Our education authority equips school robotics rooms and buys by open tender. Classes need a motorised pan-and-tilt mount that lets a small colour-tracking camera follow an object.

1. Quantity: 500 a year.
2. Camera: Pixy CMUcam5, 27 g. Its board is 53 x 51 x 1.6 mm, with two 3.2 mm holes 21 mm apart, 3.5 mm above the lower edge. The lens ends 21.6 mm ahead of the board. A fingertip must reach the teach button at the top edge, and the USB socket must stay usable.
3. Building system: Technic, 8 mm pitch, 4.9 mm bores, 4.8 mm pins. The mount stands on a desk by itself in every pose. Pupils can also build it into a robot and take it off again without tools.
4. Movement: at least 160° of pan, and tilt from 60° down to 70° up, both at 300°/s or more.
5. Control and supply: the camera commands both axes through its two three-pin outputs (ground, 5 V, position pulse). The host supplies 9 V nominal (6 to 10 V), fused at 2 A, and reads the camera over I2C. Draw at 9 V is at most 8 W with both axes blocked.
6. Size and mass: at most 130 mm high in any pose, inside a 210 mm circle when turning, and at most 120 g without host and battery.
7. Rough handling: each axis withstands 0.18 N·m when blocked. The camera housing takes a 20 N sideways push at mid-height, with the stand loose or held down.
8. Duty: 45-minute lessons of continuous tracking, indoors, 10 to 35 °C.
9. Repair: school technicians replace a worn drive with small hand tools, without breaking any structural piece. Drives and screws must be standard items with more than one supplier.
10. Maker: a small robot-kit workshop. Besides simple jigs of its own, it can support no more than two dedicated production tools for this product, and one person assembles each unit by hand.

# The design

**What the camera asks of the drives**

The tilting head is the camera, its housing and whatever turns it, about 55 g. With its centre of mass taken at 30 mm from the tilt axis, gravity asks 0.055 × 9.81 × 0.030 = 0.016 N·m. Pan carries no gravity torque. As a point mass 58 mm from the pan axis, the head has an inertia of about 0.0002 kg·m². Reaching 300°/s in 0.05 s then takes about 0.02 N·m.

Both figures suit a 9 g hobby servo of the SG90 pattern: 0.18 N·m at stall, 600°/s unloaded, 180° of travel. I take a third of stall, 0.06 N·m, as its steady torque. The camera's outputs already speak its language, and many suppliers sell it. A standard-size servo weighs about 40 g. Two of those with the 27 g camera and 15 g of beams make 122 g, over the limit before any other structure. Steppers would need drivers and a homing routine that the camera's outputs don't provide.

**Where the two axes go**

The pan servo hangs upside down in a yoke, with its output in a fixed base. The other way is to sink its body in the base. That puts nearly 16 mm of servo below the tabs, in the way when pupils pin the mount to a flat deck, and its lead must cross the pan joint. Upside down, the servo stands in free space between the yoke arms, and the base is only 8 mm high.

The tilt servo lies crosswise behind the camera board and swings with it. The tilt axis is 28.5 mm ahead of the pan axis and 26 mm above the yoke's underside. The nearest corner of the pan servo is then 13.2 mm from the tilt axis. The tilt servo's lower tab swings at 12.0 mm, which leaves 1.2 mm.

An axis through the head's centre of mass would save the 0.016 N·m. It would need taller arms, set outside a 59 mm wide case. Nine per cent of stall torque doesn't justify that.

The case's near wall runs just outside the near arm and carries the idle pivot itself. This puts the lens 8.5 mm to one side of the pan axis. At 0.5 m that is 1° of aim, which tracking corrects.

**A stand that doesn't tip**

With the head tipped forward until its own centre of mass is level with the pivot, the mount's centre of mass is about (55 × 58 + 18 × 8) / 99 = 34 mm from the pan axis. Nine-hole foot beams reach 35.7 mm, which is too close. Thirteen holes reach 51.7 mm. Two 15-hole beams cross them 32 mm apart and carry the base. A one-piece printed stand would be as large and couldn't be rebuilt.

The base is five Technic modules square, 39.4 mm. It has 12 upright bores and four lying ones, so it also fits into a robot. The pins' lips have 45° ramps, so a hand can pull them out.

**The yoke gets both tools**

The maker can support two tools, and the yoke halves get them. They have 2.3 mm arms, and one carries a 5 mm pivot pin. Printed with the arm flat, that pin would have its layers straight across it. Moulded in nylon (PA6), it has no layers to part and makes a fair plain bearing. Splitting the yoke along the pan servo's middle lets each half draw straight out of its mould. A one-piece yoke would need side cores for the pivot and the horn seat.

The halves stop 0.5 mm short of each other, so two 2 x 10 tapping screws squeeze servos from 11.8 to 12.2 mm wide. Slots hold the tabs.

The other four pieces are printed in ABS. A mould for the case would need slides for the pivot eye in its side and the plunger hole in its top. Printed bores come out small or oval, so jigs drill those that fit pins, bolts and the plunger.

**Carrying torque through nylon horns**

The pan servo's cross horn sits in a keyed recess in the base, with an M1.6 bolt in each arm at 7.2 mm radius. At stall each bolt sees 0.18 / (4 × 0.0072) = 6 N, even without help from the recess. The tilt servo's single-arm horn sits in the far yoke arm with one screw at 12 mm: 0.18 / 0.012 = 15 N.

On the near side the 5 mm pin runs in a 5.4 mm eye, so the head is held at both ends and doesn't hang from the tilt spline alone.

**Clamping the camera**

Two M3 bolts pass through cradle, board and case. The cradle carries the tilt servo. Case and cradle are drilled 3.1 mm, so the bolts also act as dowels between pivot eye and servo. The bolt heads are captive in the cradle, and the nuts are turned from the front.

The teach button ends 4.8 mm below the top of the case, too deep for a finger. A captive plunger brings it 1.2 mm above the top. A notch in the far wall leaves the USB socket open.

**Leads across moving joints**

Only the four-wire host lead crosses the pan joint, in a free turn. Both servo leads loop behind the yoke and return along the far arm. Ties on that arm and on a lug of the case take the pull off the plugs, and a hook-and-loop strap holds the host connector to a beam. Supply and ground go to the camera's power inlet. The data plug carries only I2C data and clock.

**Assembly and repair**

The stand is pinned first, and the cross horn is bolted into the base. The arm horn goes into its yoke half, then the tilt servo onto the horn. The pan servo follows, and the second half closes over it. The camera is clamped between case and cradle, its eye slides onto the pin, and the servo tab screws are tightened last so that their play takes up misalignment. The yoke then goes onto the base, with a centre screw from below, and the base onto its pins.

The spline has 21 teeth, 17.1° apart, so tilt can be 8.6° off at fitting. The servo has 15° to spare at each end. The best of the cross horn's four positions leaves pan within 2.2°.

To change the tilt servo, a technician cuts the two lead ties, unplugs the leads, removes the tab screws, lifts off the head, takes off the near yoke half and undoes the servo's centre screw. That half has to come off, because it leaves at most 1.2 mm behind the servo and the spline needs 2.6 mm to leave its horn. For the pan servo, the lower centre screw comes out instead. The old horns stay, because their holes have been opened.

**Check against the brief**

- Quantity and tools: met. Two moulds and the maker's own drill jigs; the rest is printed or bought, as the ring and coupling must be. 500 a year is two a working day, and one person can seat each part before the next.
- Camera fit, teach button and USB: met. The 53 mm board lies in 54.2 mm, the plunger stands 1.2 mm proud and the USB notch is 12 mm wide.
- Technic fit: met, 4.9 mm bores at 8 mm pitch. Removal by hand: met, both for the whole mount on its stand and for the base alone. A cable tie round the host connector and its beam would have to be cut first, so a 10 mm hook-and-loop strap holds them, and a hand opens it.
- Standing in every pose: met at rest. With the head forward, weight resists tipping with only about 0.98 N × (52 − 34) mm = 0.018 N·m, so a full-torque tilt start can rock a loose stand. To be tested. The camera's program has to ramp tilt starts and stops, which the model doesn't show yet, and the test sets the ramp: long enough that no foot lifts, short enough that tilt still reaches 300°/s. The program can't soften the servo's jump at switch-on, so whether the stand stays up then is to be tested too; if it falls, it needs longer foot beams.
- Pan: the servo has 180° nominal for the 160°, shifted by up to 2.2° at the worst tooth. The camera's pulse limits have to be set wide enough to use it, and the travel measured, as for tilt.
- Tilt: met by the layout, 72° down to 78° up for 60° and 70°.
- Speed: 600 × (1 − 0.016 / 0.18) ≈ 547°/s for tilt by calculation. Both axes to be tested with leads and thrust ring fitted and the stall current lowered.
- Control and I2C: met. Each servo has its port, and data pins 5 and 9 carry clock and data.
- Supply: the camera takes 6 to 10 V, and 8.5 W / 6 V = 1.4 A stays under the 2 A fuse. That its converter can give the servos 1.3 A isn't shown and must be settled from its data.
- Power: 2 × 0.65 A × 5 V + 0.14 A × 9 V = 7.8 W before converter losses. Missed by calculation, since any converter less than 96% efficient takes it over 8 W, and one of 90% makes it 6.5 / 0.9 + 1.26 = 8.5 W; to be tested. The servos' stall current must come down until the draw stays within 8 W, at some cost in torque and speed. By what means, and how far, has to be worked out. USB alone can't feed stalled servos.
- Height: met, 115 mm of 130 at about 36° up.
- Turning circle: met. The case's far corner sweeps 94 mm radius, 188 mm across, of 210.
- Mass: to be checked. The mount is about 100 g by estimate, which leaves 20 g for the parts still to be added, so it must be weighed with them.
- Blocked axis, 0.18 N·m: met by the structure: the spline's root sees 180 / 16 = 11 MPa in shear and the arm horn 13 MPa in bending, about a third of yield. How long a servo survives stalled is to be tested. Its 3.3 W (0.65 A × 5 V) can burn a finger, and the 2 A fuse won't trip. Protection from that is missed. Each servo needs its own cut-out that acts first, but not while tracking. Its trip current and delay have to be worked out from currents measured in both states.
- Push of 20 N, stand loose: met, because the 1 N mount slides or tips away long before the push reaches 20 N.
- Push of 20 N, stand held down: missed. The lever to the pan spline is about 65 mm, so 1.3 N·m acts on a hollow acetal section of 8.0 mm³, about 160 MPa. It yields at about 8 N. The head's own weight gives only 4 MPa. A thrust ring in the 7.4 mm gap between yoke and base would carry that moment, but not the twist of 20 N × 38 mm = 0.76 N·m that the push puts on the pan gears with the head level. I left it out to save a piece and its friction, and the result is a broken servo. The ring must go in, with a lip that keeps the yoke from lifting but unscrews for repair, and the cross horn needs a coupling that slips above 0.18 N·m yet spares the gears, set by test, and that a hand turns back to its one home position. How ring, lip and coupling share the gap has to be worked out, and so does whether the yoke's arms and the tilt shaft bear the same push. Whether the base then stays on its pins, which a hand can pull out, is to be tested.
- Lessons: tilt needs 0.016 of 0.06 N·m steady. Wear of the plain plastic bearings is to be tested.
- Indoor use, 10 to 35 °C: not shown. The servos are unsealed, which suits a dry room, but their heat after a lesson at 35 °C has to be measured against their rating.
- Repair and standard items: met, with new cable ties each time.

The model below doesn't yet have the camera's tilt ramp and pulse limits, the limit on stall current, the servos' cut-outs, the thrust ring with its lip or the slipping coupling, and all of them hold up its release.

design.py (build123d, millimetres) builds the pieces and their assembly, and ends with product, the parts list, where each made piece names the folder of its shop programs. Its other words: bodies: what moves as one, the first standing still; joins: how the copies of a body hold; joints: a tree, each at 0 in the pose drawn; flexible: thin and springy; cables: drawn only; order: each copy with the way it comes from, and how far; show: about six seconds of the product at work; in_place: wound, tied or threaded where it sits; yearly: how many are made in a year; spec: the ratings, loads, sizes and flows of such a product; drives: what moves each axis; tools: tool points with their payload. Part 1 of 2:

FILE: design.py
"""Pan-tilt mount for a Pixy colour-tracking camera, on a stand of Technic beams."""

import math

from build123d import *


PAN = -8  # yoke against the foot beams
TILT = 32  # line of sight above level
PAN_TRAVEL = 90  # to each side
TILT_DOWN, TILT_UP = -72, 78
TILT_MID = (TILT_DOWN + TILT_UP) / 2  # where the tilt servo is in the middle of its travel

LEAD_IN = 0.3  # chamfer on mouths, spigots and shaft ends
NUT_PLAY = 0.15  # on each flat, in a printed pocket
DRAFT, FIT_DRAFT = 1, 0.6  # on moulded faces, and on those that fit

# Technic system: beams, bores and pins
PITCH = 8
BEAM_W, BEAM_H = 7.4, 7.8
BORE_D = 4.9
COUNTERBORE_D, COUNTERBORE_H = 6.2, 0.8
CORING_RING_R = 3.75  # the pockets between the bores keep this far from their centres
CORING_FROM, CORING_TO, CORING_H, CORING_R = 1.45, 2.7, 3.3, 0.3
FOOT_HOLES, CROSS_HOLES = 13, 15
CROSS_X = 2 * PITCH
FOOT_Y = (CROSS_HOLES - 1) / 2 * PITCH
PIN_D, PIN_BORE_D = 4.8, 3.2
PIN_COLLAR_D, PIN_COLLAR_H = 5.9, 1.5
PIN_LIP_D, PIN_LIP_W, PIN_LIP_H, PIN_LEAD = 5.3, 3, 0.8, 0.4
PIN_RAMP = 45  # behind the lips, to the axis: it holds, yet a hand pulls the pin out again
PIN_RIDGE_D, PIN_RIDGE_W, PIN_RIDGE_L = 4.94, 0.6, 4.4  # friction ridges on the fingers
PIN_SLOT_W, PIN_SLOT_L = 1.6, 6.6

# SG90 micro servo: z = 0 is the underside of its tabs, z the output's axis
SERVO_L, SERVO_W = 22.8, 12.2
SERVO_AXIS = 5.9  # from the end where the lead leaves
SERVO_MID = SERVO_AXIS - SERVO_L / 2
SERVO_DOWN, SERVO_UP = 15.9, 6.8
SERVO_SEAMS = (-11.4, -0.6)
TAB_SPAN, TAB_T = 32.3, 2.5
TAB_PITCH, TAB_HOLE_D, TAB_SLIT = 27.8, 2.2, 1.1
COLLAR_D, COLLAR_H = 11.6, 4
GEAR_COVER_D, GEAR_COVER_X = 5.6, -6.4
COLLAR_TOP = SERVO_UP + COLLAR_H
SPLINE_D, SPLINE_ROOT_D, SPLINE_TEETH, SPLINE_H = 4.8, 4.4, 21, 3.4
SPLINE_TIP, SPLINE_LEAD = COLLAR_TOP + SPLINE_H, 0.4
JOURNAL_H = 2
CASE_SCREW_INSET, CASE_SCREW_HEAD_D, CASE_SCREW_HEAD_H, CASE_SCREW_D, CASE_SCREW_L = 1.45, 2.3, 1, 1.2, 20
WIRE_D, WIRE_PITCH = 1.2, 1.25
LEAD_Z = 1.6 - SERVO_DOWN
LEAD_HOOD_L, LEAD_HOOD_W, LEAD_HOOD_H, LEAD_HOOD_RAMP = 5, 6, 0.6, 2

# Servo horns: z = 0 is the outer face
HORN_HUB_D, HORN_H, HORN_T = 7, 5, 1.5
HORN_WELL_D, HORN_WELL_H, HORN_WEB = 4.6, 1.4, 1
HORN_FACE = SPLINE_TIP + HORN_WEB + HORN_WELL_H  # along the servo's axis
HORN_TIP_D, HORN_HOLE_D = 4, 1.2
ARM_HORN_L, ARM_HORN_HOLES, ARM_HORN_SCREW = 14, (6, 8, 10, 12, 14), 12
CROSS_HORN_L, CROSS_HORN_HOLE, CROSS_HORN_SCREW = 8, 4.6, 7.2
CROSS_HORN_TURN = -45  # its arms lie on the diagonals of the base
SMALL_CLEAR_D, SMALL_PILOT_D = 1.9, 1.4  # for the 1.7 tapping screws and the M1.6 bolts

# Base
BASE_Z = 2 * BEAM_H
BASE_W, BASE_H = 4 * PITCH + BEAM_W, 8
BASE_POCKET = 24
BASE_FLOOR = 3.4
BASE_COUNTERBORE_H = 1
HORN_SEAT_H, HORN_SEAT_PLAY = 0.8, 0.3
BASE_ACCESS_D = 5
BASE_SIDE_DEPTH = 8.2  # of the lying bores
HORN_NUT_FLATS, HORN_NUT_H, HORN_NUT_POCKET_H, HORN_NUT_PLAY = 3.2, 1.3, 1.4, 0.1  # ISO 4032 M1.6
HORN_BOLTS, HORN_BOLT_L = 4, 5  # one in each arm, long enough to catch a nut at the mouth of its pocket and draw it in
HORN_SEAT_Z = BASE_FLOOR - HORN_SEAT_H

# Yoke: the pan axis is z, the underside z = 0, the halves part at y = 0
FLOOR_T, SERVO_PLAY, TAB_PLAY = 1.3, 0.25, 0.1
JOINT_Y = 0.25  # each half stops this short of the middle, so that the screws squeeze any servo from 11.8 to 12.2 wide
PAN_TAB_Z = FLOOR_T + TAB_T
YOKE_Z = BASE_Z + HORN_SEAT_Z + HORN_FACE - PAN_TAB_Z
YOKE_L, YOKE_CORNER_R = 36.4, 1.5
YOKE_FRONT, YOKE_REAR = SERVO_MID - YOKE_L / 2, SERVO_MID + YOKE_L / 2
BAND_Y, BAND_H, BAND_WALL = 10, 7.4, 2
SHELF_Y, SHELF_Z = 14, 10
ARM_IN, ARM_OUT = 14.7, 17
ARM_FOOT_Z, ARM_GUSSET = 11, 2
TILT_X, TILT_Z, ARM_TIP_R = -28.5, 26, 4.8
ARM_KNEE, ARM_KNEE_R = (-12, 29.8), 5
ARM_HEEL_Z, ARM_THROAT_R = 10.8, 1.5
WINDOW = ((-18.3, 13), (0.6, 13), (-12.2, 22.3), (-18.3, 22.3))
WINDOW_R, BLEND_R, EDGE_R = 1.1, 0.7, 0.35
RIB_PITCH, RIB_T, RIB_H = 14.4, 1.3, 3
YOKE_SCREW_PITCH, YOKE_SCREW_Z = 30, 6.55
YOKE_WELL_D, YOKE_SCREW_SEAT = 4.1, 4.5
YOKE_CLEAR_D, YOKE_PILOT_D, YOKE_PILOT_H = 2.2, 1.65, 8.3
SPIGOT_D, SPIGOT_H, SPIGOT_PLAY, SPIGOT_SOCKET_H = 3.4, 1.2, 0.15, 1.9  # from the middle
PIVOT_D, PIVOT_END = 5, 20.8
PIVOT_BOSS_D, PIVOT_BOSS_Y = 7.4, 18.1
PIVOT_CORE_D, PIVOT_CORE_H = 2.4, 4.5
HORN_RIM, HORN_PLAY = 0.8, 0.15
HORN_BOSS_D, HORN_BOSS_Y = 4, 13.6

# Head: the tilt axis is y, the lens looks along -x
TILT_TAB_Y = 2.4
HORN_Y = TILT_TAB_Y + HORN_FACE
CASE_W, CASE_H, CASE_D = 59, 60, 13.5
CASE_FRONT, CASE_NEAR = -16, -21
CASE_WALL = 2.4
CASE_FACE_T = 1.6
EYE_R, EYE_D, EYE_RUNOUT_Z = 4.8, 5.4, 12
CASE_BACK, CASE_FAR, CASE_TOP = CASE_FRONT + CASE_D, CASE_NEAR + CASE_W, CASE_H - EYE_R
CASE_MID = CASE_NEAR + CASE_W / 2
BOLT_PITCH, BOLT_Z, BOLT_BOSS_D = 21, 1, 7
BOLT_FIT_D = 3.1  # in case and cradle: the bolts are their dowels too, and keep the eye in line with the servo
BOLT_YS = (CASE_MID - BOLT_PITCH / 2, CASE_MID + BOLT_PITCH / 2)
NOTCH_W, NOTCH_TOP = 11, 7.6
PEEP_D, PEEP_FROM_SIDE, PEEP_FROM_TOP = 2.6, 5.5, 6.3
LEDGE_W, WINDOW_PLAY = 1.8, 0.3
USB_NOTCH_W = 12

# Pixy camera: x across, y up from the tilt axis, the lens side of its board at z = 0
BOARD_W, BOARD_H, BOARD_T, BOARD_R = 53, 51, 1.6, 2
BOARD_BOTTOM, BOARD_X = -2.5, -12.4
BOARD_TOP, BOARD_BACK = BOARD_BOTTOM + BOARD_H, BOARD_X + BOARD_T
BOARD_BOLT_D, BOARD_SCREW_D = 3.2, 2.2
LENS_Z = 40
BACK_PARTS = ((0, 19.5, 9, 9, 1.2), (-12, 13, 5, 4, 1.7), (15, 27, 4, 4, 1.8), (15, 21, 3, 3, 1))  # x, y and size of controller, flash, coil and converter
FRONT_PARTS = ((0, LENS_Z, 5.5, 5.5, 0.9), (0, 2.5, 3.2, 2.8, 1.3))  # image sensor and colour LED
USB_Z, USB_L, USB_W, USB_H, USB_SHELL = 8, 9.2, 7.7, 4, 0.4  # mini-B socket
HEADER_AT, DATA_AT, POWER_AT = (20.5, 41.5), (-18.5, 34), (22, 31)
HEADER_PITCH, HEADER_PIN, HEADER_HOLE_D, HEADER_OUT, HEADER_TAIL = 2.54, 0.64, 1, 6, 3  # 2.54 mm pin header
PLUG_L, PLUG_W, PLUG_T, PLUG_GRIP = 14, 7.8, 2.5, 0.04  # JR servo plug
DATA_SOCKET, DATA_PLUG, DATA_KEY, DATA_WIRE_Z = (20.3, 8.9, 9), (17.3, 6, 10.5), 3.8, 8.3  # 2 x 5 box header and its ribbon plug, DIN 41651
DATA_WAYS, I2C_PINS = 10, (9, 5)  # data and clock; with the key on the -y side, the ways count from -x, and the odd row lies by the key
POWER_SOCKET, POWER_PLUG, POWER_KEY = (7.4, 5.8, 7), (5.6, 4, 7.8), 2  # JST XH, 2-way
POWER_PITCH, POWER_FLOOR, POWER_PIN_H = 2.5, 2, 4.5
SOCKET_PLAY, CAVITY = 0.1, 1.7  # round a plug; the room for a crimped contact
SWITCH_W, SWITCH_H, SWITCH_GUIDE = 7, 4, 1.5  # right-angle tact switch at the board's top edge
BUTTON_X, BUTTON_D, BUTTON_OUT, BUTTON_TRAVEL = -18, 3.5, 1.9, 0.25

# Plunger that carries a finger's push from the top of the case to the teach button
PLUNGER_D, PLUNGER_HOLE_D, PLUNGER_FLANGE_D, PLUNGER_PLAY, PLUNGER_PROUD = 5, 5.4, 7, 0.4, 1.2
PLUNGER_AT, PLUNGER_FOOT = (BOARD_BACK + SWITCH_W / 2, CASE_MID + BUTTON_X), BOARD_TOP + BUTTON_OUT

# M12 x 0.5 lens and its holder: z = 0 is the board
HOLDER_W, HOLDER_FOOT_H, HOLDER_H, HOLDER_TUBE_D = 17, 7, 13, 14.8
HOLDER_PITCH, HOLDER_EAR_D, HOLDER_EAR_H = 20, 4.6, 6.2
HOLDER_ROOM, HOLDER_ROOM_H, HOLDER_SCREW_D = 14, 5.6, 1.7
HOLDER_RIB_W, HOLDER_RIB_R, LOCK_Z = 3.6, 7.8, 10.5
LOCK_L, LOCK_BITE = 3, 0.03  # the lock screw's tip bears on the lens before its head seats
LENS_THREAD_D, LENS_REAR, LENS_FRONT = 12, 6, 21.6
LENS_RING_D, LENS_RING_H = 14, 4.2
LENS_MOUTH_D, LENS_MOUTH_H = 11.4, 1.2
GLASS_D, GLASS_T, GLASS_CROWN = 8.4, 1.5, 0.8
GLASS_RIM_D, GLASS_RIM_T = 9.6, 1  # under the barrel's retaining lip

# Cradle, in the head's frame
CRADLE_BACK, CRADLE_T = -6.4, 2
CRADLE_BAR_W, CRADLE_SEAT_X = 9.6, -8.8
CASE_BOLT_FLATS, CASE_BOLT_HEAD_H = 5.5, 2  # ISO 4017 M3
CRADLE_TOP, CRADLE_SPINE_W, CRADLE_REST = 23.4, 12, 3.5
LUG_T, LUG_BACK, LUG_BOTTOM, LUG_PLAY, LUG_HOLE_D, LUG_LEAD = 4, 4.4, -11.2, 0.25, 2.4, 0.8
TAB_NUT_FLATS, NUT_POCKET_H = 4, 1  # ISO 4032 M2
TOE_FRONT, TOE_BACK, TOE_BOTTOM = -13.2, -9.4, -8.8
TAB_ZS = (-SERVO_MID - TAB_PITCH / 2, -SERVO_MID + TAB_PITCH / 2)

# Cable ties, 2.5 wide, and the connector for the host
TIE_W, TIE_T, TIE_HEAD, TIE_PLAY = 2.5, 1, (3.6, 5, 4.7), 0.05
TIE_BAR_W = 5.6  # the far arm's strut, and the bar of the case's lug
TIE_LUG_W, TIE_EYE = 10, 5  # the eye lies on the axis of the upper tab screw, whose driver goes through it
CASE_TIE_X, CASE_TIE_Z = (TIE_EYE + TIE_BAR_W) / 2, TAB_ZS[1]
ARM_TIE_AT, ARM_TIE_IN = 18, 3.08  # along the strut from the heel, and in from its outer line
STRAP_W, STRAP_T, STRAP_LAP, STRAP_Y = 10, 1.5, 14, 47  # hook-and-loop, so that a hand frees the host connector from its beam
INLET_W, INLET_H, INLET_L, INLET_PITCH, INLET_DEPTH = 6.9, 7.8, 16.9, 3, 8  # Micro-Fit 3.0 housing, 2 x 2

ON_BASE = (Align.CENTER, Align.CENTER, Align.MIN)
UNDER_TOP = (Align.CENTER, Align.CENTER, Align.MAX)


def across(y):
    """The side-view plane at y: sketch x and z on it; it extrudes toward -y."""
    return Plane.XZ.offset(-y)


def facing(x):
    """The front-view plane at x: sketch y and z on it; it extrudes toward +x."""
    return Plane.YZ.offset(x)


def teardrop(root_d, tip_d, length):
    """Two circles, length apart along x, and the tangents between them."""
    lean = math.asin((root_d - tip_d) / 2 / length)
    s, c = math.sin(lean), math.cos(lean)
    root, tip = (root_d / 2 * s, root_d / 2 * c), (length + tip_d / 2 * s, tip_d / 2 * c)
    with BuildSketch() as outline:
        with BuildLine():
            Line(root, tip)
            ThreePointArc(tip, (length + tip_d / 2, 0), (tip[0], -tip[1]))
            Line((tip[0], -tip[1]), (root[0], -root[1]))
            ThreePointArc((root[0], -root[1]), (-root_d / 2, 0), root)
        make_face()
    return outline.sketch


def tangent_point(point, centre, radius, side):
    """Where a line from point touches the circle; side 1 or -1 picks which of the two."""
    dx, dy = point[0] - centre[0], point[1] - centre[1]
    angle = math.atan2(dy, dx) + side * math.acos(radius / math.hypot(dx, dy))
    return centre[0] + radius * math.cos(angle), centre[1] + radius * math.sin(angle)


def corner(sketch, point):
    return sketch.vertices().sort_by_distance((*point, 0))[0]


# ---------------------------------------------------------------- stand


def beam(holes):
    with BuildSketch() as coring:  # two four-cornered pockets in the web between two bores
        with GridLocations(0, CORING_FROM + CORING_TO, 1, 2):
            Rectangle(PITCH / 2, CORING_TO - CORING_FROM)
        with GridLocations(PITCH, 0, 2, 1):
            Circle(CORING_RING_R, mode=Mode.SUBTRACT)
        fillet(coring.vertices(), CORING_R)
    with BuildPart() as part:
        with BuildSketch():
            SlotCenterToCenter((holes - 1) * PITCH, BEAM_W)
        extrude(amount=BEAM_H)
        for face in (Plane.XY.offset(BEAM_H), Plane.XY.reverse()):
            with Locations(face), GridLocations(PITCH, 0, holes, 1):
                CounterBoreHole(BORE_D / 2, COUNTERBORE_D / 2, COUNTERBORE_H)
            with BuildSketch(face), GridLocations(PITCH, 0, holes - 1, 1):
                add(coring.sketch)
            extrude(amount=-CORING_H, mode=Mode.SUBTRACT)
    return part.part


def make_foot_beam():
    return beam(FOOT_HOLES)


def make_cross_beam():
    return beam(CROSS_HOLES)


def make_connector_pin():
    lip, ramp = BEAM_H - PIN_LIP_H, (PIN_LIP_D - PIN_D) / 2 / math.tan(math.radians(PIN_RAMP))
    with BuildPart() as pin:
        with BuildSketch(Plane.XZ):  # lips
            Polygon((0, lip), (PIN_D / 2, lip), (PIN_LIP_D / 2, lip + ramp), (PIN_LIP_D / 2, BEAM_H - PIN_LEAD), (PIN_D / 2 - 0.05, BEAM_H), (0, BEAM_H), align=None)
        revolve(axis=Axis.Z)
        Box(PIN_LIP_W, PIN_COLLAR_D, BEAM_H, align=ON_BASE, mode=Mode.INTERSECT)  # narrow, so that they clear the bore when the fingers close
        Cylinder(PIN_D / 2, BEAM_H - PIN_LEAD, align=ON_BASE)
        Cylinder(PIN_COLLAR_D / 2, PIN_COLLAR_H / 2, align=ON_BASE)
        with BuildSketch(Plane.XY.offset((BEAM_H - PIN_RIDGE_L) / 2)):
            Circle(PIN_RIDGE_D / 2)
            Rectangle(PIN_RIDGE_W, PIN_COLLAR_D, mode=Mode.INTERSECT)
        extrude(amount=PIN_RIDGE_L)
        with BuildSketch(Plane.YZ), Locations((0, BEAM_H)):  # a slot lets each end spring through the bore
            SlotOverall(2 * PIN_SLOT_L, PIN_SLOT_W, rotation=90)
        extrude(amount=PIN_COLLAR_D, both=True, mode=Mode.SUBTRACT)
        Hole(PIN_BORE_D / 2)
        mirror(about=Plane.XY)
    return pin.part


def cross_horn_outline(play=0):
    arm = teardrop(HORN_HUB_D - 1 + 2 * play, HORN_TIP_D + 2 * play, CROSS_HORN_L)
    with BuildSketch() as outline:
        with PolarLocations(0, 4):
            add(arm)
    return outline.sketch


UPRIGHT_BORES = [(x, k * PITCH) for x in (-CROSS_X, CROSS_X) for k in range(-2, 3)] + [(0, -CROSS_X), (0, CROSS_X)]
LYING_BORES = [(-PITCH, BASE_H / 2), (PITCH, BASE_H / 2)]


def make_base():
    seat = cross_horn_outline(HORN_SEAT_PLAY)
    with BuildPart() as base:
        with BuildSketch():
            RectangleRounded(BASE_W, BASE_W, BEAM_W / 2)
        extrude(amount=BASE_H)
        chamfer(base.edges().group_by(Axis.Z)[0], 0.3)
        with BuildSketch(Plane.XY.offset(BASE_FLOOR)):
            RectangleRounded(BASE_POCKET, BASE_POCKET, 1)
        extrude(amount=BASE_H, mode=Mode.SUBTRACT)
        with BuildSketch(Plane.XY.offset(HORN_SEAT_Z)):  # seat that keys the cross horn
            add(seat, rotation=CROSS_HORN_TURN)
            Circle(HORN_HUB_D / 2 + HORN_SEAT_PLAY)
        extrude(amount=HORN_SEAT_H, mode=Mode.SUBTRACT)
        chamfer(base.faces().filter_by(Plane.XY).filter_by_position(Axis.Z, BASE_FLOOR, BASE_FLOOR)[0].inner_wires()[0].edges(), LEAD_IN)
        Hole(BASE_ACCESS_D / 2)
        with PolarLocations(CROSS_HORN_SCREW, HORN_BOLTS, CROSS_HORN_TURN):
            Hole(SMALL_CLEAR_D / 2)
        with BuildSketch(), PolarLocations(CROSS_HORN_SCREW, HORN_BOLTS, CROSS_HORN_TURN):  # pockets that sink the horn's nuts
            RegularPolygon(HORN_NUT_FLATS / 2 + HORN_NUT_PLAY, 6, major_radius=False)
        extrude(amount=HORN_NUT_POCKET_H, mode=Mode.SUBTRACT)
        with BuildSketch(), PolarLocations(CROSS_HORN_SCREW, HORN_BOLTS, CROSS_HORN_TURN):  # lead-in, where the first layer spreads
            RegularPolygon(HORN_NUT_FLATS / 2 + HORN_NUT_PLAY + LEAD_IN, 6, major_radius=False)
        extrude(amount=2 * LEAD_IN, taper=45, mode=Mode.SUBTRACT)
        with Locations(Plane.XY.offset(BASE_H)), Locations(*UPRIGHT_BORES):  # Technic bores
            CounterBoreHole(BORE_D / 2, COUNTERBORE_D / 2, BASE_COUNTERBORE_H)
        with Locations(*UPRIGHT_BORES):  # room for the pins' collars, coned to print without support
            Cylinder(COUNTERBORE_D / 2, COUNTERBORE_H, align=ON_BASE, mode=Mode.SUBTRACT)
            with Locations((0, 0, COUNTERBORE_H)):
                Cone(COUNTERBORE_D / 2, BORE_D / 2, (COUNTERBORE_D - BORE_D) / 2, align=ON_BASE, mode=Mode.SUBTRACT)
        for side in (Plane.XZ, Plane.XZ.rotated((0, 0, 180))):  # two lying Technic bores in each end
            with Locations(side.offset(BASE_W / 2)), Locations(*LYING_BORES):
                CounterBoreHole(BORE_D / 2, COUNTERBORE_D / 2, COUNTERBORE_H, depth=BASE_SIDE_DEPTH)
                with Locations((0, 0, COUNTERBORE_H - BEAM_H)):  # shoulder for a pin's lips
                    Cylinder(COUNTERBORE_D / 2, BASE_SIDE_DEPTH + COUNTERBORE_H - BEAM_H, align=UNDER_TOP, mode=Mode.SUBTRACT)
    return base.part


# ---------------------------------------------------------------- yoke

YOKE_SCREWS = [(SERVO_MID + k * YOKE_SCREW_PITCH / 2, YOKE_SCREW_Z) for k in (-1, 1)]
SERVO_POCKET_Y = SERVO_W / 2


def yoke_inside():
    """The inner line of a yoke half, from the joint face up the arm, as (distance from the middle, z)."""
    foot = ARM_IN - ARM_GUSSET
    top = SHELF_Z + foot * math.tan(math.radians(DRAFT))
    return [(JOINT_Y, SHELF_Z), (foot, top), (ARM_IN, top + ARM_GUSSET), (ARM_IN, 2 * TILT_Z)]


def yoke_pockets(side):
    """What a half gives to the pan servo: its window, the slot for its tabs, and the coring of the band."""
    with BuildPart() as pockets:
        with BuildSketch(Plane.XZ):
            with Locations((SERVO_MID, SHELF_Z / 2)):
                Rectangle(SERVO_L + 2 * SERVO_PLAY + 0.2, SHELF_Z + 3)
        extrude(amount=SERVO_POCKET_Y, dir=(0, side, 0), taper=DRAFT)
        with BuildSketch(Plane.XZ):
            with Locations((SERVO_MID, FLOOR_T + TAB_T / 2)):
                Rectangle(TAB_SPAN + 2 * SERVO_PLAY + 0.2, TAB_T + 2 * TAB_PLAY + 0.1)
        extrude(amount=SERVO_POCKET_Y, dir=(0, side, 0), taper=FIT_DRAFT)
        with BuildSketch(across(side * JOINT_Y)):  # lead-in for the tabs
            with Locations((SERVO_MID, FLOOR_T + TAB_T / 2)):
                Rectangle(TAB_SPAN + 2 * (SERVO_PLAY + LEAD_IN) + 0.2, TAB_T + 2 * (TAB_PLAY + LEAD_IN) + 0.1)
        extrude(amount=2 * LEAD_IN, dir=(0, side, 0), taper=45)
        with BuildSketch(across(side * SERVO_POCKET_Y)):
            with Locations((SERVO_MID, SHELF_Z / 2 - 0.3)):
                RectangleRounded(SERVO_L - 1, SHELF_Z - 2 * BAND_WALL, 1)
        extrude(amount=BAND_Y - BAND_WALL - SERVO_POCKET_Y, dir=(0, side, 0), taper=DRAFT)
    return pockets.part


def yoke_half(side):
    """Band, shelf and arm, on the -y or the +y side."""
    pivot, throat = (TILT_X, TILT_Z), (YOKE_FRONT, TILT_Z - ARM_TIP_R)
    crown = tangent_point(ARM_KNEE, pivot, ARM_TIP_R, 1)
    rise = (SHELF_Y - BAND_Y) * math.tan(math.radians(DRAFT))
    section = [(JOINT_Y, -1), (BAND_Y, -1), (BAND_Y, BAND_H), (SHELF_Y, BAND_H + rise), (ARM_OUT, ARM_FOOT_Z), (ARM_OUT + 1, ARM_FOOT_Z + 1), (ARM_OUT + 1, 2 * TILT_Z), *reversed(yoke_inside())]
    pockets = yoke_pockets(side)
    with BuildPart() as half:
        with BuildSketch(Plane.XZ) as outline:
            with BuildLine():
                Polyline((TILT_X, TILT_Z - ARM_TIP_R), throat, (YOKE_FRONT, 0), (YOKE_REAR, 0), (YOKE_REAR, ARM_HEEL_Z), ARM_KNEE, crown)
                ThreePointArc(crown, (TILT_X - ARM_TIP_R, TILT_Z), (TILT_X, TILT_Z - ARM_TIP_R))
            make_face()
            fillet([corner(outline, (x, 0)) for x in (YOKE_FRONT, YOKE_REAR)], YOKE_CORNER_R)
            fillet(corner(outline, ARM_KNEE), ARM_KNEE_R)
            fillet(corner(outline, throat), ARM_THROAT_R)
        extrude(amount=ARM_OUT, dir=(0, side, 0), taper=DRAFT)
        fillet(half.faces().sort_by(Axis.Y)[-1 if side > 0 else 0].edges(), EDGE_R)
        with BuildSketch(Plane.YZ) as profile:
            Polygon(*[(side * y, z) for y, z in section][::side], align=None)
            fillet([corner(profile, (side * y, z)) for y, z in (section[2], *yoke_inside()[1:3])], BLEND_R)
        extrude(amount=2 * YOKE_L, both=True, mode=Mode.INTERSECT)
        with BuildSketch(Plane.XZ) as window:
            Polygon(*WINDOW, align=None)
            fillet(window.vertices(), WINDOW_R)
        extrude(amount=ARM_OUT + 1, both=True, mode=Mode.SUBTRACT)
        fillet(half.faces().sort_by(Axis.Y)[-1 if side > 0 else 0].inner_wires()[0].edges(), EDGE_R)
        with BuildSketch(*[facing(SERVO_MID + k * RIB_PITCH / 2) for k in (-1, 1)]):  # ribs under the shelf
            Polygon(*[(side * BAND_Y, BAND_H - RIB_H), (side * (BAND_Y + RIB_H + 0.5), BAND_H + 0.5), (side * BAND_Y, BAND_H + 0.5)][::side], align=None)
        extrude(amount=RIB_T / 2, both=True)
        add(pockets, mode=Mode.SUBTRACT)
    return half.part


def make_pivot_yoke_half():
    half = yoke_half(-1)
    with BuildPart() as yoke:
        add(half)
        with Locations(across(-ARM_OUT)), Locations((TILT_X, TILT_Z)):  # thrust boss and pin of the idle pivot
            Cylinder(PIVOT_BOSS_D / 2, PIVOT_BOSS_Y - ARM_OUT, align=ON_BASE)
            Cylinder(PIVOT_D / 2, PIVOT_END - ARM_OUT, align=ON_BASE)
        chamfer(yoke.edges().group_by(Axis.Y)[0], 0.4)
        with BuildSketch(across(-ARM_IN)), Locations((TILT_X, TILT_Z)):
            Circle(PIVOT_CORE_D / 2)
        extrude(amount=PIVOT_CORE_H, taper=DRAFT, mode=Mode.SUBTRACT)
        with BuildSketch(across(-YOKE_SCREW_SEAT)), Locations(*YOKE_SCREWS):  # wells for the screw heads
            Circle(YOKE_WELL_D / 2)
        extrude(amount=ARM_OUT, taper=-FIT_DRAFT, mode=Mode.SUBTRACT)
        with Locations(Plane.XZ), Locations(*YOKE_SCREWS):
            Hole(YOKE_CLEAR_D / 2)
            Cylinder(SPIGOT_D / 2 + SPIGOT_PLAY, SPIGOT_SOCKET_H, align=ON_BASE, mode=Mode.SUBTRACT)
    return yoke.part


def make_horn_yoke_half():
    half = yoke_half(1)
    seat = teardrop(HORN_HUB_D + 2 * HORN_PLAY, HORN_TIP_D + 2 * HORN_PLAY, ARM_HORN_L)
    rim = teardrop(HORN_HUB_D + 2 * (HORN_PLAY + HORN_RIM), HORN_TIP_D + 2 * (HORN_PLAY + HORN_RIM), ARM_HORN_L)
    with BuildPart() as yoke:
        add(half)
        with BuildSketch(across(HORN_Y)), Locations((TILT_X, TILT_Z)):  # rim round the arm horn
            add(rim)
        extrude(amount=HORN_Y - ARM_OUT + EDGE_R)
        with BuildSketch(across(HORN_Y)), Locations((TILT_X, TILT_Z)):
            add(seat)
        extrude(amount=HORN_T, mode=Mode.SUBTRACT)
        with BuildSketch(across(ARM_IN)), Locations((TILT_X + ARM_HORN_SCREW, TILT_Z)):  # boss for the horn's screw
            Circle(HORN_BOSS_D / 2)
        extrude(amount=ARM_IN - HORN_BOSS_Y, taper=DRAFT)
        with Locations(Plane.XZ), Locations((TILT_X, TILT_Z)):
            Hole(HORN_HUB_D / 2 + HORN_PLAY)
            with Locations((ARM_HORN_SCREW, 0)):
                Hole(SMALL_PILOT_D / 2)
        with Locations(across(JOINT_Y)), Locations(*YOKE_SCREWS):  # spigots that locate the other half
            Cylinder(SPIGOT_D / 2, SPIGOT_H + JOINT_Y, align=ON_BASE)
        chamfer(yoke.edges().group_by(Axis.Y)[0], LEAD_IN)
        with BuildSketch(across(-SPIGOT_H)), Locations(*YOKE_SCREWS):
            Circle(YOKE_PILOT_D / 2)
        extrude(amount=-YOKE_PILOT_H - SPIGOT_H, taper=FIT_DRAFT, mode=Mode.SUBTRACT)
    return yoke.part


# ---------------------------------------------------------------- head


def make_camera_case():
    inner = CASE_FRONT + CASE_FACE_T
    runout = (CASE_BACK, EYE_RUNOUT_Z)
    with BuildPart() as case:
        with Locations((CASE_FRONT, CASE_NEAR, -EYE_R)):
            Box(CASE_D, CASE_W, CASE_H, align=Align.MIN)
        with BuildSketch(across(CASE_NEAR + CASE_WALL)):  # lobe for the pivot eye
            Circle(EYE_R)
            Polygon((CASE_BACK, -EYE_R), (0, -EYE_R), tangent_point(runout, (0, 0), EYE_R, -1), runout, align=None)
        extrude(amount=CASE_WALL)
        chamfer(case.edges().group_by(Axis.X)[0], 0.3)
        with Locations((inner, CASE_NEAR + CASE_WALL, -EYE_R)):  # open behind and below
            Box(CASE_D, CASE_W - 2 * CASE_WALL, CASE_H - CASE_WALL, align=Align.MIN, mode=Mode.SUBTRACT)
        with BuildSketch(facing(inner)):  # bosses and ledges under the board
            with Locations(*[(y, BOLT_Z) for y in BOLT_YS]):
                Circle(BOLT_BOSS_D / 2)
            with Locations((CASE_MID, BOARD_BOTTOM + BOARD_H / 2)), GridLocations(CASE_W - 2 * CASE_WALL - LEDGE_W, 0, 2, 1):
                Rectangle(LEDGE_W, BOARD_H)
        extrude(amount=BOARD_X - inner)
        with BuildSketch(facing(CASE_FRONT)):
            with Locations((CASE_MID, LENS_Z)):  # window for the lens holder
                Rectangle(HOLDER_W + 2 * WINDOW_PLAY, HOLDER_W + 2 * WINDOW_PLAY)
                SlotCenterToCenter(HOLDER_PITCH, HOLDER_EAR_D + 2 * WINDOW_PLAY)
            with Locations((CASE_MID, -EYE_R)):  # notch for the colour LED
                SlotOverall(2 * (NOTCH_TOP + EYE_R), NOTCH_W, rotation=90)
            with Locations(*[(y, BOLT_Z) for y in BOLT_YS]):
                Circle(BOLT_FIT_D / 2)
            with Locations((CASE_NEAR + PEEP_FROM_SIDE, CASE_TOP - PEEP_FROM_TOP)):
                Circle(PEEP_D / 2)
        extrude(amount=BOARD_X - CASE_FRONT, mode=Mode.SUBTRACT)
        with BuildSketch(facing(inner)), Locations((CASE_FAR, USB_Z)):  # notch for the USB plug
            Rectangle(2 * CASE_WALL + 1, USB_NOTCH_W)
        extrude(amount=CASE_D, mode=Mode.SUBTRACT)
        with BuildSketch(across(CASE_FAR)) as lug:  # lug for the tie that takes the leads' pull off their plugs
            with Locations((CASE_BACK, CASE_TIE_Z)):
                Rectangle(CASE_TIE_X + TIE_BAR_W / 2 - CASE_BACK, TIE_LUG_W, align=(Align.MIN, Align.CENTER))
            fillet(lug.vertices().group_by(Axis.X)[-1], 2)
            with Locations((0, CASE_TIE_Z)):
                Rectangle(TIE_EYE, TIE_EYE, mode=Mode.SUBTRACT)
        extrude(amount=CASE_WALL)
        with Locations((*PLUNGER_AT, CASE_TOP - CASE_WALL)):  # guide of the teach plunger
            Cylinder(PLUNGER_HOLE_D / 2, CASE_WALL, align=ON_BASE, mode=Mode.SUBTRACT)
            Cone(PLUNGER_HOLE_D / 2 + LEAD_IN, PLUNGER_HOLE_D / 2, LEAD_IN, align=ON_BASE, mode=Mode.SUBTRACT)
        with Locations(across(CASE_NEAR + CASE_WALL)):
            Cylinder(EYE_D / 2, CASE_WALL, align=ON_BASE, mode=Mode.SUBTRACT)
            Cone(EYE_D / 2 + LEAD_IN, EYE_D / 2, LEAD_IN, align=ON_BASE, mode=Mode.SUBTRACT)
    return case.part


def make_teach_plunger():
    """It stands on the teach button, and its flange keeps it in the case"""
    with BuildPart() as plunger:
        Cylinder(PLUNGER_FLANGE_D / 2, CASE_TOP - CASE_WALL - PLUNGER_PLAY - PLUNGER_FOOT, align=ON_BASE)
        Cylinder(PLUNGER_D / 2, CASE_TOP + PLUNGER_PROUD - PLUNGER_FOOT, align=ON_BASE)
        chamfer(plunger.edges().group_by(Axis.Z)[0] + plunger.edges().group_by(Axis.Z)[-1], 2 * LEAD_IN)
    return plunger.part


def make_cradle():
    near, far = BOLT_YS[0] - CRADLE_BAR_W / 2, BOLT_YS[1] + CRADLE_BAR_W / 2
    low, high = BOLT_Z - CRADLE_BAR_W / 2, BOLT_Z + CRADLE_BAR_W / 2
    under, over = -SERVO_AXIS - LUG_PLAY, SERVO_L - SERVO_AXIS + LUG_PLAY
    with BuildPart() as cradle:
        with BuildSketch(facing(BOARD_BACK)):  # bar and rest that bear on the board
            with Locations((CASE_MID, BOLT_Z)):
                Rectangle(far - near, CRADLE_BAR_W)
            with Locations((near, CRADLE_TOP)):
                Rectangle(CRADLE_REST, CRADLE_REST, align=(Align.MIN, Align.MAX))
        extrude(amount=CRADLE_BACK - BOARD_BACK)
        with BuildSketch(facing(CRADLE_BACK)):  # platform, clear of the board's parts
            Polygon((near, high), (far, high), (near + CRADLE_SPINE_W, CRADLE_TOP), (near, CRADLE_TOP), align=None)
        extrude(amount=-CRADLE_T)
        with BuildSketch(across(TILT_TAB_Y)) as lugs:  # lugs for the servo's tabs
            Polygon((TOE_FRONT, -EYE_R - 0.3), (TOE_FRONT, TOE_BOTTOM), (TOE_BACK - 1, TOE_BOTTOM), (TOE_BACK, LUG_BOTTOM), (LUG_BACK, LUG_BOTTOM), (LUG_BACK, under),
                    (CRADLE_BACK, under), (CRADLE_BACK, low), (BOARD_BACK, low), align=None)
            Polygon((CRADLE_BACK, over), (LUG_BACK - 1, over), (LUG_BACK - 1, CRADLE_TOP - 1), (CRADLE_BACK, CRADLE_TOP), align=None)
            fillet([corner(lugs, p) for p in ((TOE_FRONT, TOE_BOTTOM), (LUG_BACK, LUG_BOTTOM), (LUG_BACK - 1, CRADLE_TOP - 1))], 0.8)
            chamfer([corner(lugs, p) for p in ((LUG_BACK, under), (LUG_BACK - 1, over))], LUG_LEAD)  # lead-in for the servo's body
            with Locations(*[(0, z) for z in TAB_ZS]):
                Circle(LUG_HOLE_D / 2, mode=Mode.SUBTRACT)
        extrude(amount=LUG_T)
        with BuildSketch(across(TILT_TAB_Y - LUG_T)), Locations(*[(0, z) for z in TAB_ZS]):  # pockets that hold the tab nuts
            RegularPolygon(TAB_NUT_FLATS / 2 + NUT_PLAY, 6, major_radius=False, rotation=90)
        with BuildSketch(across(TILT_TAB_Y - LUG_T)), Locations((0, -SERVO_MID)):
            Rectangle(TAB_NUT_FLATS + 2 * NUT_PLAY, TAB_PITCH)
        extrude(amount=-NUT_POCKET_H, mode=Mode.SUBTRACT)
        with BuildSketch(facing(CRADLE_SEAT_X)), Locations(*[(y, BOLT_Z) for y in BOLT_YS]):  # pockets hold the bolts' heads, so the nuts are worked from the front alone
            RegularPolygon(CASE_BOLT_FLATS / 2 + NUT_PLAY, 6, major_radius=False)
        extrude(amount=CRADLE_BACK - CRADLE_SEAT_X, mode=Mode.SUBTRACT)
        with Locations(facing(CRADLE_BACK)), Locations(*[(y, BOLT_Z) for y in BOLT_YS]):
            Hole(BOLT_FIT_D / 2)
    return cradle.part


# ---------------------------------------------------------------- bought units

CASE_SCREWS = [(SERVO_MID + i * (SERVO_L / 2 - CASE_SCREW_INSET), j * (SERVO_W / 2 - CASE_SCREW_INSET)) for i in (-1, 1) for j in (-1, 1)]


def make_servo_case():
    with BuildPart() as case:
        with BuildSketch(Plane.XY.offset(-SERVO_DOWN)), Locations((SERVO_MID, 0)):
            RectangleRounded(SERVO_L, SERVO_W, 0.8)
        extrude(amount=SERVO_DOWN + SERVO_UP)
        fillet(case.edges().group_by(Axis.Z)[-1], 0.4)
        with BuildSketch(*[Plane.XY.offset(z) for z in SERVO_SEAMS]), Locations((SERVO_MID, 0)):  # seams between bottom, middle and top
            Rectangle(SERVO_L + 1, SERVO_W + 1)
            RectangleRounded(SERVO_L - 0.3, SERVO_W - 0.3, 0.7, mode=Mode.SUBTRACT)
        extrude(amount=0.2, mode=Mode.SUBTRACT)
        with BuildSketch(), Locations((SERVO_MID, 0)):  # tabs
            RectangleRounded(TAB_SPAN, SERVO_W, 0.8)
            with GridLocations(TAB_PITCH, 0, 2, 1):
                Circle(TAB_HOLE_D / 2, mode=Mode.SUBTRACT)
            with GridLocations(TAB_SPAN, 0, 2, 1):
                Rectangle(TAB_SPAN - TAB_PITCH, TAB_SLIT, mode=Mode.SUBTRACT)
        extrude(amount=TAB_T)
        with BuildSketch(Plane.XY.offset(SERVO_UP - 1)):  # covers of the output gear and the gear pin
            Circle(COLLAR_D / 2)
            with Locations((GEAR_COVER_X / 2, 0)):
                SlotCenterToCenter(-GEAR_COVER_X, GEAR_COVER_D)
        extrude(amount=COLLAR_H + 1)
        chamfer(case.edges().group_by(Axis.Z)[-1], 0.3)
        with Locations((0, 0, COLLAR_TOP)):
            Cylinder(SPLINE_D / 2 + 0.05, JOURNAL_H, align=UNDER_TOP, mode=Mode.SUBTRACT)
        with Locations(Plane.XY.offset(-SERVO_DOWN)), Locations(*CASE_SCREWS):
            Cylinder(CASE_SCREW_HEAD_D / 2 + 0.05, CASE_SCREW_HEAD_H, align=ON_BASE, mode=Mode.SUBTRACT)
            Cylinder(CASE_SCREW_D / 2, CASE_SCREW_L + CASE_SCREW_HEAD_H + 0.7, align=ON_BASE, mode=Mode.SUBTRACT)
        with BuildSketch(Plane.XZ), Locations((SERVO_AXIS, -SERVO_DOWN)):  # sloping hood and notch of the lead
            Polygon((0, 0), (-LEAD_HOOD_L, 0), (LEAD_HOOD_RAMP - LEAD_HOOD_L, -LEAD_HOOD_H), (0, -LEAD_HOOD_H), align=None)
        extrude(amount=LEAD_HOOD_W / 2, both=True)
        with Locations((SERVO_AXIS, 0, LEAD_Z)):
            Box(3, 3 * WIRE_PITCH + 0.4, WIRE_D + 0.4, mode=Mode.SUBTRACT)
    return case.part


def spline_outline(play=0):
    with BuildSketch() as outline:
        Polygon(*[Vector((SPLINE_ROOT_D if k % 2 else SPLINE_D) / 2 + play, 0).rotate(Axis.Z, 180 * k / SPLINE_TEETH) for k in range(2 * SPLINE_TEETH)], align=None)
    return outline.sketch


def make_servo_output():
    teeth = spline_outline()
    with BuildPart() as output:
        with Locations((0, 0, COLLAR_TOP - JOURNAL_H)):
            Cylinder(SPLINE_D / 2 + 0.01, JOURNAL_H + 0.75, align=ON_BASE)
        with BuildSketch(Plane.XY.offset(COLLAR_TOP)):
            add(teeth)
        extrude(amount=SPLINE_H)
        with BuildSketch(Plane.XZ), Locations((SPLINE_D / 2 - SPLINE_LEAD, SPLINE_TIP)):  # lead-in at the tip
            Polygon((0, 0), (2 * SPLINE_LEAD, -2 * SPLINE_LEAD), (2 * SPLINE_LEAD, 0), align=None)
        revolve(axis=Axis.Z, mode=Mode.SUBTRACT)
        with Locations((0, 0, SPLINE_TIP)):
            Cylinder(1, SPLINE_H + 1.4, align=UNDER_TOP, mode=Mode.SUBTRACT)
    return output.part


def horn(outline, holes):
    """A horn's arms with its hub, 21-tooth socket and screw well; holes: (x, y, diameter)."""
    teeth = spline_outline(0.01)
    with BuildPart() as part:
        with BuildSketch():
            add(outline)
            for x, y, d in holes:
                with Locations((x, y)):
                    Circle(d / 2, mode=Mode.SUBTRACT)
        extrude(amount=HORN_T)
        Cylinder(HORN_HUB_D / 2, HORN_H, align=ON_BASE)
        chamfer(part.edges().group_by(Axis.Z)[-1], 0.3)
        with BuildSketch(Plane.XY.offset(HORN_WELL_H + HORN_WEB)):
            add(teeth)
        extrude(amount=HORN_H, mode=Mode.SUBTRACT)
        with Locations((0, 0, HORN_H)):  # lead-in at the socket's mouth
            Cone(SPLINE_ROOT_D / 2 - 0.1, SPLINE_ROOT_D / 2 + LEAD_IN, LEAD_IN + 0.1, align=UNDER_TOP, mode=Mode.SUBTRACT)
        with Locations(Plane.XY.reverse()):
            CounterBoreHole(1.1, HORN_WELL_D / 2, HORN_WELL_H)
    return part.part


def make_cross_horn():
    holes = [(i * r, j * r, d) for r, d in ((CROSS_HORN_SCREW, SMALL_CLEAR_D), (CROSS_HORN_HOLE, HORN_HOLE_D)) for i, j in ((1, 0), (-1, 0), (0, 1), (0, -1))]
    return horn(cross_horn_outline(), holes)


def make_arm_horn():
    return horn(teardrop(HORN_HUB_D, HORN_TIP_D, ARM_HORN_L), [(x, 0, SMALL_CLEAR_D if x == ARM_HORN_SCREW else HORN_HOLE_D) for x in ARM_HORN_HOLES])


def socket(size, plug, key, floor, pitch, columns, rows, pin_h):
    """A shroud with its pins, and a slot for the plug's key on the -y side."""
    with BuildPart() as part:
        Box(*size, align=ON_BASE)
        with BuildSketch(Plane.XY.offset(floor)):
            Rectangle(plug[0] + 2 * SOCKET_PLAY, plug[1] + 2 * SOCKET_PLAY)
            Rectangle(key + 2 * SOCKET_PLAY, size[1], align=(Align.CENTER, Align.MAX))
        extrude(amount=size[2], mode=Mode.SUBTRACT)
        with Locations((0, 0, floor)), GridLocations(pitch, pitch, columns, rows):
            Box(HEADER_PIN, HEADER_PIN, pin_h, align=ON_BASE)
    return part.part


def keyed_plug(size, key, pitch, columns, rows, pin_h):
    with BuildPart() as part:
        Box(*size, align=ON_BASE)
        chamfer(part.edges().group_by(Axis.Z)[0], LEAD_IN)
        with Locations((0, -size[1] / 2, LEAD_IN)):
            Box(key, 1.4, pin_h, align=ON_BASE)
        with GridLocations(pitch, pitch, columns, rows):
            Box(HEADER_PIN - PLUG_GRIP, HEADER_PIN, pin_h, align=ON_BASE, mode=Mode.SUBTRACT)
    return part.part


def make_camera_board():
    """The Pixy's board with its chips, its box header and the body of its teach switch; the small parts are left off"""
    header = socket(DATA_SOCKET, DATA_PLUG, DATA_KEY, HEADER_PITCH, HEADER_PITCH, 5, 2, HEADER_OUT)
    with BuildPart() as board:
        with BuildSketch():
            with Locations((0, BOARD_BOTTOM + BOARD_H / 2)):
                RectangleRounded(BOARD_W, BOARD_H, BOARD_R)
            with Locations((0, BOLT_Z)), GridLocations(BOLT_PITCH, 0, 2, 1):
                Circle(BOARD_BOLT_D / 2, mode=Mode.SUBTRACT)
            with Locations((0, LENS_Z)), GridLocations(HOLDER_PITCH, 0, 2, 1):
                Circle(BOARD_SCREW_D / 2, mode=Mode.SUBTRACT)
            with Locations(HEADER_AT), GridLocations(HEADER_PITCH, HEADER_PITCH, 3, 2):
                Circle(HEADER_HOLE_D / 2, mode=Mode.SUBTRACT)
        extrude(amount=BOARD_T)
        for parts, z, align in ((BACK_PARTS, BOARD_T, ON_BASE), (FRONT_PARTS, 0, UNDER_TOP)):
            for x, y, *size in parts:
                with Locations((x, y, z)):
                    Box(*size, align=align)
        with Locations((*DATA_AT, BOARD_T)):
            add(header, rotation=(0, 0, -90))
        with Locations(across(BOARD_TOP)), Locations((BUTTON_X, BOARD_T + SWITCH_W / 2)):
            Box(SWITCH_W, SWITCH_W, SWITCH_H, align=ON_BASE)
            Cylinder(BUTTON_D / 2 + 0.05, SWITCH_GUIDE + BUTTON_TRAVEL, align=ON_BASE, mode=Mode.SUBTRACT)
    return board.part


def make_teach_button():
    with BuildPart() as button:
        Cylinder(BUTTON_D / 2, BUTTON_OUT + SWITCH_GUIDE, align=UNDER_TOP)
        chamfer(button.edges().group_by(Axis.Z)[-1], LEAD_IN)
    return button.part


def make_usb_socket():
    with BuildPart() as shell:
        Box(USB_L, USB_W, USB_H, align=(Align.MAX, Align.CENTER, Align.MIN))
        with BuildSketch(Plane.YZ), Locations((0, USB_H / 2)):
            Trapezoid(USB_W - 2 * USB_SHELL, USB_H - 2 * USB_SHELL, 100)
            Rectangle(USB_W / 2, 2 * USB_SHELL, mode=Mode.SUBTRACT)  # the tongue with its contacts
        extrude(amount=-2 / 3 * USB_L, mode=Mode.SUBTRACT)
    return shell.part


def make_power_socket():
    return socket(POWER_SOCKET, POWER_PLUG, POWER_KEY, POWER_FLOOR, POWER_PITCH, 2, 1, POWER_PIN_H)


def make_power_plug():
    housing = keyed_plug(POWER_PLUG, POWER_KEY, POWER_PITCH, 2, 1, POWER_PIN_H)
    with BuildPart() as plug:
        add(housing)
        with Locations((0, 0, POWER_PIN_H)), GridLocations(POWER_PITCH, 0, 2, 1):
            Box(CAVITY, CAVITY, POWER_PLUG[2], align=ON_BASE, mode=Mode.SUBTRACT)
    return plug.part


def make_data_plug():
    housing = keyed_plug(DATA_PLUG, DATA_KEY, HEADER_PITCH, 5, 2, HEADER_OUT)
    with BuildPart() as plug:
        add(housing)
        with Locations((0, 0, DATA_WIRE_Z)):  # the wires lie under its cap, on the contacts' forks
            Box(5 * HEADER_PITCH + 0.4, DATA_PLUG[1], WIRE_D + 0.2, mode=Mode.SUBTRACT)
    return plug.part


def make_host_connector():
    """Its mouth lies at z = 0, the wires enter from -z."""
    with BuildPart() as housing:
        Box(INLET_W, INLET_H, INLET_L, align=UNDER_TOP)
        with GridLocations(INLET_PITCH, INLET_PITCH, 2, 2):
            Box(INLET_PITCH - 0.5, INLET_PITCH - 0.5, INLET_DEPTH - 1, align=UNDER_TOP, mode=Mode.SUBTRACT)
            Box(HEADER_PIN, HEADER_PIN, INLET_DEPTH, align=UNDER_TOP)
            with Locations((0, 0, -INLET_DEPTH)):
                Box(CAVITY, CAVITY, INLET_L, align=UNDER_TOP, mode=Mode.SUBTRACT)
        with BuildSketch(Plane.YZ), Locations((INLET_H / 2, -1)):  # catch for the latch of the host's plug, which also keys it
            Polygon((0, 0), (0, -2.5), (1.2, -2.5), align=None)
        extrude(amount=1, both=True)
    return housing.part


def cable_tie(inside, head_at):
    """A tie drawn tight round the outline inside, its tail cut off; the head lies on the -x side."""
    with BuildPart() as tie:
        with BuildSketch():
            Polygon(*inside, align=None)
            offset(amount=TIE_T)
            Polygon(*inside, align=None, mode=Mode.SUBTRACT)
        extrude(amount=TIE_W / 2, both=True)
        with Locations(head_at):
            Box(*TIE_HEAD, align=(Align.MAX, Align.MIN, Align.CENTER))
    return tie.part


def make_lead_tie():
    """Round a bar, which lies below y = 0, and the three leads that stand on it edge up."""
    bar, pack = TIE_BAR_W / 2 + TIE_PLAY, 1.5 * WIRE_PITCH
    inside = [(-bar, -CASE_WALL), (bar, -CASE_WALL), (bar, 0), (pack, 3 * WIRE_PITCH), (-WIRE_PITCH / 2, 4 * WIRE_PITCH), (-pack, 4 * WIRE_PITCH), (-bar, 0)]
    return cable_tie(inside, (-bar, TIE_T))


def make_stand_strap():
    """Round a cross beam and the host connector beside it; its ends lap on the -x side, under the beam."""
    height, width = BEAM_H, BEAM_W + INLET_W
    with BuildPart() as strap:
        with BuildSketch():
            Rectangle(height, width)
            offset(amount=STRAP_T)
            Rectangle(height, width, mode=Mode.SUBTRACT)
        extrude(amount=STRAP_W / 2, both=True)
        with Locations((-height / 2, 0)):
            Box(2 * STRAP_T, STRAP_LAP, STRAP_W, align=(Align.MAX, Align.CENTER, Align.CENTER))
    return strap.part


def make_lens_holder():
    with BuildPart() as holder:
        with BuildSketch():
            RectangleRounded(HOLDER_W, HOLDER_W, 0.4)
        extrude(amount=HOLDER_FOOT_H)
        with BuildSketch():
            SlotCenterToCenter(HOLDER_PITCH, HOLDER_EAR_D)
        extrude(amount=HOLDER_EAR_H)
        with BuildSketch():
            Circle(HOLDER_TUBE_D / 2)
            Rectangle(HOLDER_RIB_W, HOLDER_RIB_R, align=(Align.CENTER, Align.MIN))
        extrude(amount=HOLDER_H)
        Box(HOLDER_ROOM, HOLDER_ROOM, HOLDER_ROOM_H, align=ON_BASE, mode=Mode.SUBTRACT)
        Hole(LENS_THREAD_D / 2)
        with GridLocations(HOLDER_PITCH, 0, 2, 1):
            Cylinder(HOLDER_SCREW_D / 2, HOLDER_EAR_H - 0.8, align=ON_BASE, mode=Mode.SUBTRACT)
        with Locations(across(HOLDER_RIB_R)), Locations((0, LOCK_Z)):
            Cylinder(0.8, HOLDER_RIB_R, align=ON_BASE, mode=Mode.SUBTRACT)
    return holder.part


def make_lens_barrel():
    with BuildPart() as barrel:
        with Locations((0, 0, LENS_FRONT)):
            Cylinder(LENS_RING_D / 2, LENS_RING_H, align=UNDER_TOP)
            chamfer(barrel.edges().filter_by(GeomType.CIRCLE), 0.35)
            Cylinder(LENS_THREAD_D / 2, LENS_FRONT - LENS_REAR, align=UNDER_TOP)
            Cylinder(LENS_MOUTH_D / 2, LENS_MOUTH_H, align=UNDER_TOP, mode=Mode.SUBTRACT)
            Cylinder(GLASS_D / 2, LENS_MOUTH_H + GLASS_T, align=UNDER_TOP, mode=Mode.SUBTRACT)
        with Locations((0, 0, LENS_FRONT - LENS_MOUTH_H - GLASS_T)):
            Cylinder(GLASS_RIM_D / 2, GLASS_RIM_T, align=ON_BASE, mode=Mode.SUBTRACT)
        Hole(GLASS_D / 2 - 1)
    return barrel.part

def make_lens_glass():
    rim = LENS_FRONT - LENS_MOUTH_H
    with BuildPart() as glass:
        with BuildSketch(Plane.XZ):
            with BuildLine():
                Polyline((0, rim + GLASS_CROWN), (0, rim - GLASS_T), (GLASS_D / 2, rim - GLASS_T), (GLASS_D / 2, rim))
                TangentArc((0, rim + GLASS_CROWN), (GLASS_D / 2, rim), tangent=(1, 0))
            make_face()
        revolve(axis=Axis.Z)
        with Locations((0, 0, rim - GLASS_T)):
            Cylinder(GLASS_RIM_D / 2, GLASS_RIM_T, align=ON_BASE)
    return glass.part


def make_header_bar():
    with BuildPart() as bar:
        Box(3 * HEADER_PITCH, 2 * HEADER_PITCH, HEADER_PITCH, align=ON_BASE)
        with GridLocations(HEADER_PITCH, HEADER_PITCH, 3, 2):
            Box(HEADER_PIN, HEADER_PIN, HEADER_PITCH, align=ON_BASE, mode=Mode.SUBTRACT)
    return bar.part


def make_header_pin():
    with BuildPart() as pin:
        with Locations((0, 0, -HEADER_TAIL)):
            Box(HEADER_PIN, HEADER_PIN, HEADER_TAIL + HEADER_PITCH + HEADER_OUT, align=ON_BASE)
        chamfer(pin.edges().group_by(Axis.Z)[-1], 0.15)
    return pin.part


def make_servo_plug():
    with BuildPart() as plug:
        Box(PLUG_W, PLUG_T, PLUG_L, align=ON_BASE)
        chamfer(plug.edges().filter_by(Axis.Z).group_by(Axis.Y)[-1], 0.6)  # marks the way round; the open strip has no key, but the middle pin is the supply, so a turned plug does no harm
        with GridLocations(HEADER_PITCH, 0, 3, 1):
            Box(HEADER_PIN - PLUG_GRIP, HEADER_PIN, HEADER_OUT, align=ON_BASE, mode=Mode.SUBTRACT)
            with Locations((0, 0, PLUG_L)):
                Box(CAVITY, CAVITY, PLUG_L - HEADER_OUT, align=UNDER_TOP, mode=Mode.SUBTRACT)
    return plug.part


def screw(d, length, head_d, head_h, point=False):
    """A cross-recessed pan head screw; with point, a tapping screw."""
    tip_r, tip_h = (0.1 * d, 0.8 * d) if point else (0.38 * d, 0.12 * d)
    with BuildPart() as part:
        with BuildSketch(Plane.XZ):
            with BuildLine():
                Polyline((0.3 * head_d, head_h), (0, head_h), (0, -length), (tip_r, -length), (d / 2, tip_h - length), (d / 2, 0), (head_d / 2, 0), (head_d / 2, 0.45 * head_h))
                TangentArc((head_d / 2, 0.45 * head_h), (0.3 * head_d, head_h), tangent=(0, 1))
            make_face()
        revolve(axis=Axis.Z)
        with Locations((0, 0, head_h)), PolarLocations(0, 2, angular_range=180):
            Box(0.55 * head_d, 0.14 * head_d, 0.6 * head_h, align=UNDER_TOP, mode=Mode.SUBTRACT)
    return part.part


def nut(d, flats, height):
    with BuildPart() as part:
        with BuildSketch():
            RegularPolygon(flats / 2, 6, major_radius=False)
        extrude(amount=height)
        with BuildSketch(Plane.XZ):
            Polygon((d / 2, 0), (flats / 2 - 0.05, 0), (0.6 * flats, 0.07 * flats), (0.6 * flats, height - 0.07 * flats), (flats / 2 - 0.05, height), (d / 2, height), align=None)
        revolve(axis=Axis.Z, mode=Mode.INTERSECT)
    return part.part


def make_servo_case_screw():
    return screw(CASE_SCREW_D, CASE_SCREW_L, CASE_SCREW_HEAD_D, CASE_SCREW_HEAD_H, point=True)


def make_horn_screw():
    return screw(1.7, 5, 3.2, 1.4, point=True)


def make_horn_bolt():
    return screw(1.6, HORN_BOLT_L, 3.2, 1.3)


def make_holder_screw():
    return screw(HOLDER_SCREW_D, 6, 3.2, 1.4, point=True)


def make_yoke_screw():
    return screw(2, 10, 3.8, 1.65, point=True)


def make_centre_screw():
    return screw(2, 5, 4, 1.6)


def make_tab_screw():
    return screw(2, 8, 4, 1.6)


def make_lock_screw():
    return screw(1.6, LOCK_L, 3.2, 1.3)


def make_case_bolt():
    head = nut(3, CASE_BOLT_FLATS, CASE_BOLT_HEAD_H)
    with BuildPart() as bolt:
        add(head)
        with Locations((0, 0, CASE_BOLT_HEAD_H)):
            Cylinder(1.5, 10 + CASE_BOLT_HEAD_H, align=UNDER_TOP)
        chamfer(bolt.edges().group_by(Axis.Z)[0], 0.36)
    return bolt.part


def make_tab_nut():
    return nut(2, TAB_NUT_FLATS, 1.6)


def make_horn_nut():
    return nut(1.6, HORN_NUT_FLATS, HORN_NUT_H)


def make_case_nut():
    return nut(3, CASE_BOLT_FLATS, 2.4)


# ---------------------------------------------------------------- places

BASE = Pos(0, 0, BASE_Z)
YOKE = Pos(0, 0, YOKE_Z) * Rot(0, 0, PAN)
PIVOT = YOKE * Pos(TILT_X, 0, TILT_Z)
HEAD = PIVOT * Rot(0, TILT, 0)
PAN_SERVO = YOKE * Pos(0, 0, PAN_TAB_Z) * Rot(180, 0, 0)
PAN_OUTPUT = Pos(0, 0, YOKE_Z + PAN_TAB_Z) * Rot(0, 0, CROSS_HORN_TURN) * Rot(180, 0, 0)
CROSS_HORN = BASE * Pos(0, 0, HORN_SEAT_Z) * Rot(0, 0, CROSS_HORN_TURN)
TILT_SERVO = HEAD * Location(Plane((0, TILT_TAB_Y, 0), x_dir=(0, 0, -1), z_dir=(0, 1, 0)))
TILT_OUTPUT = PIVOT * Location(Plane((0, TILT_TAB_Y, 0), x_dir=(1, 0, 0), z_dir=(0, 1, 0)))
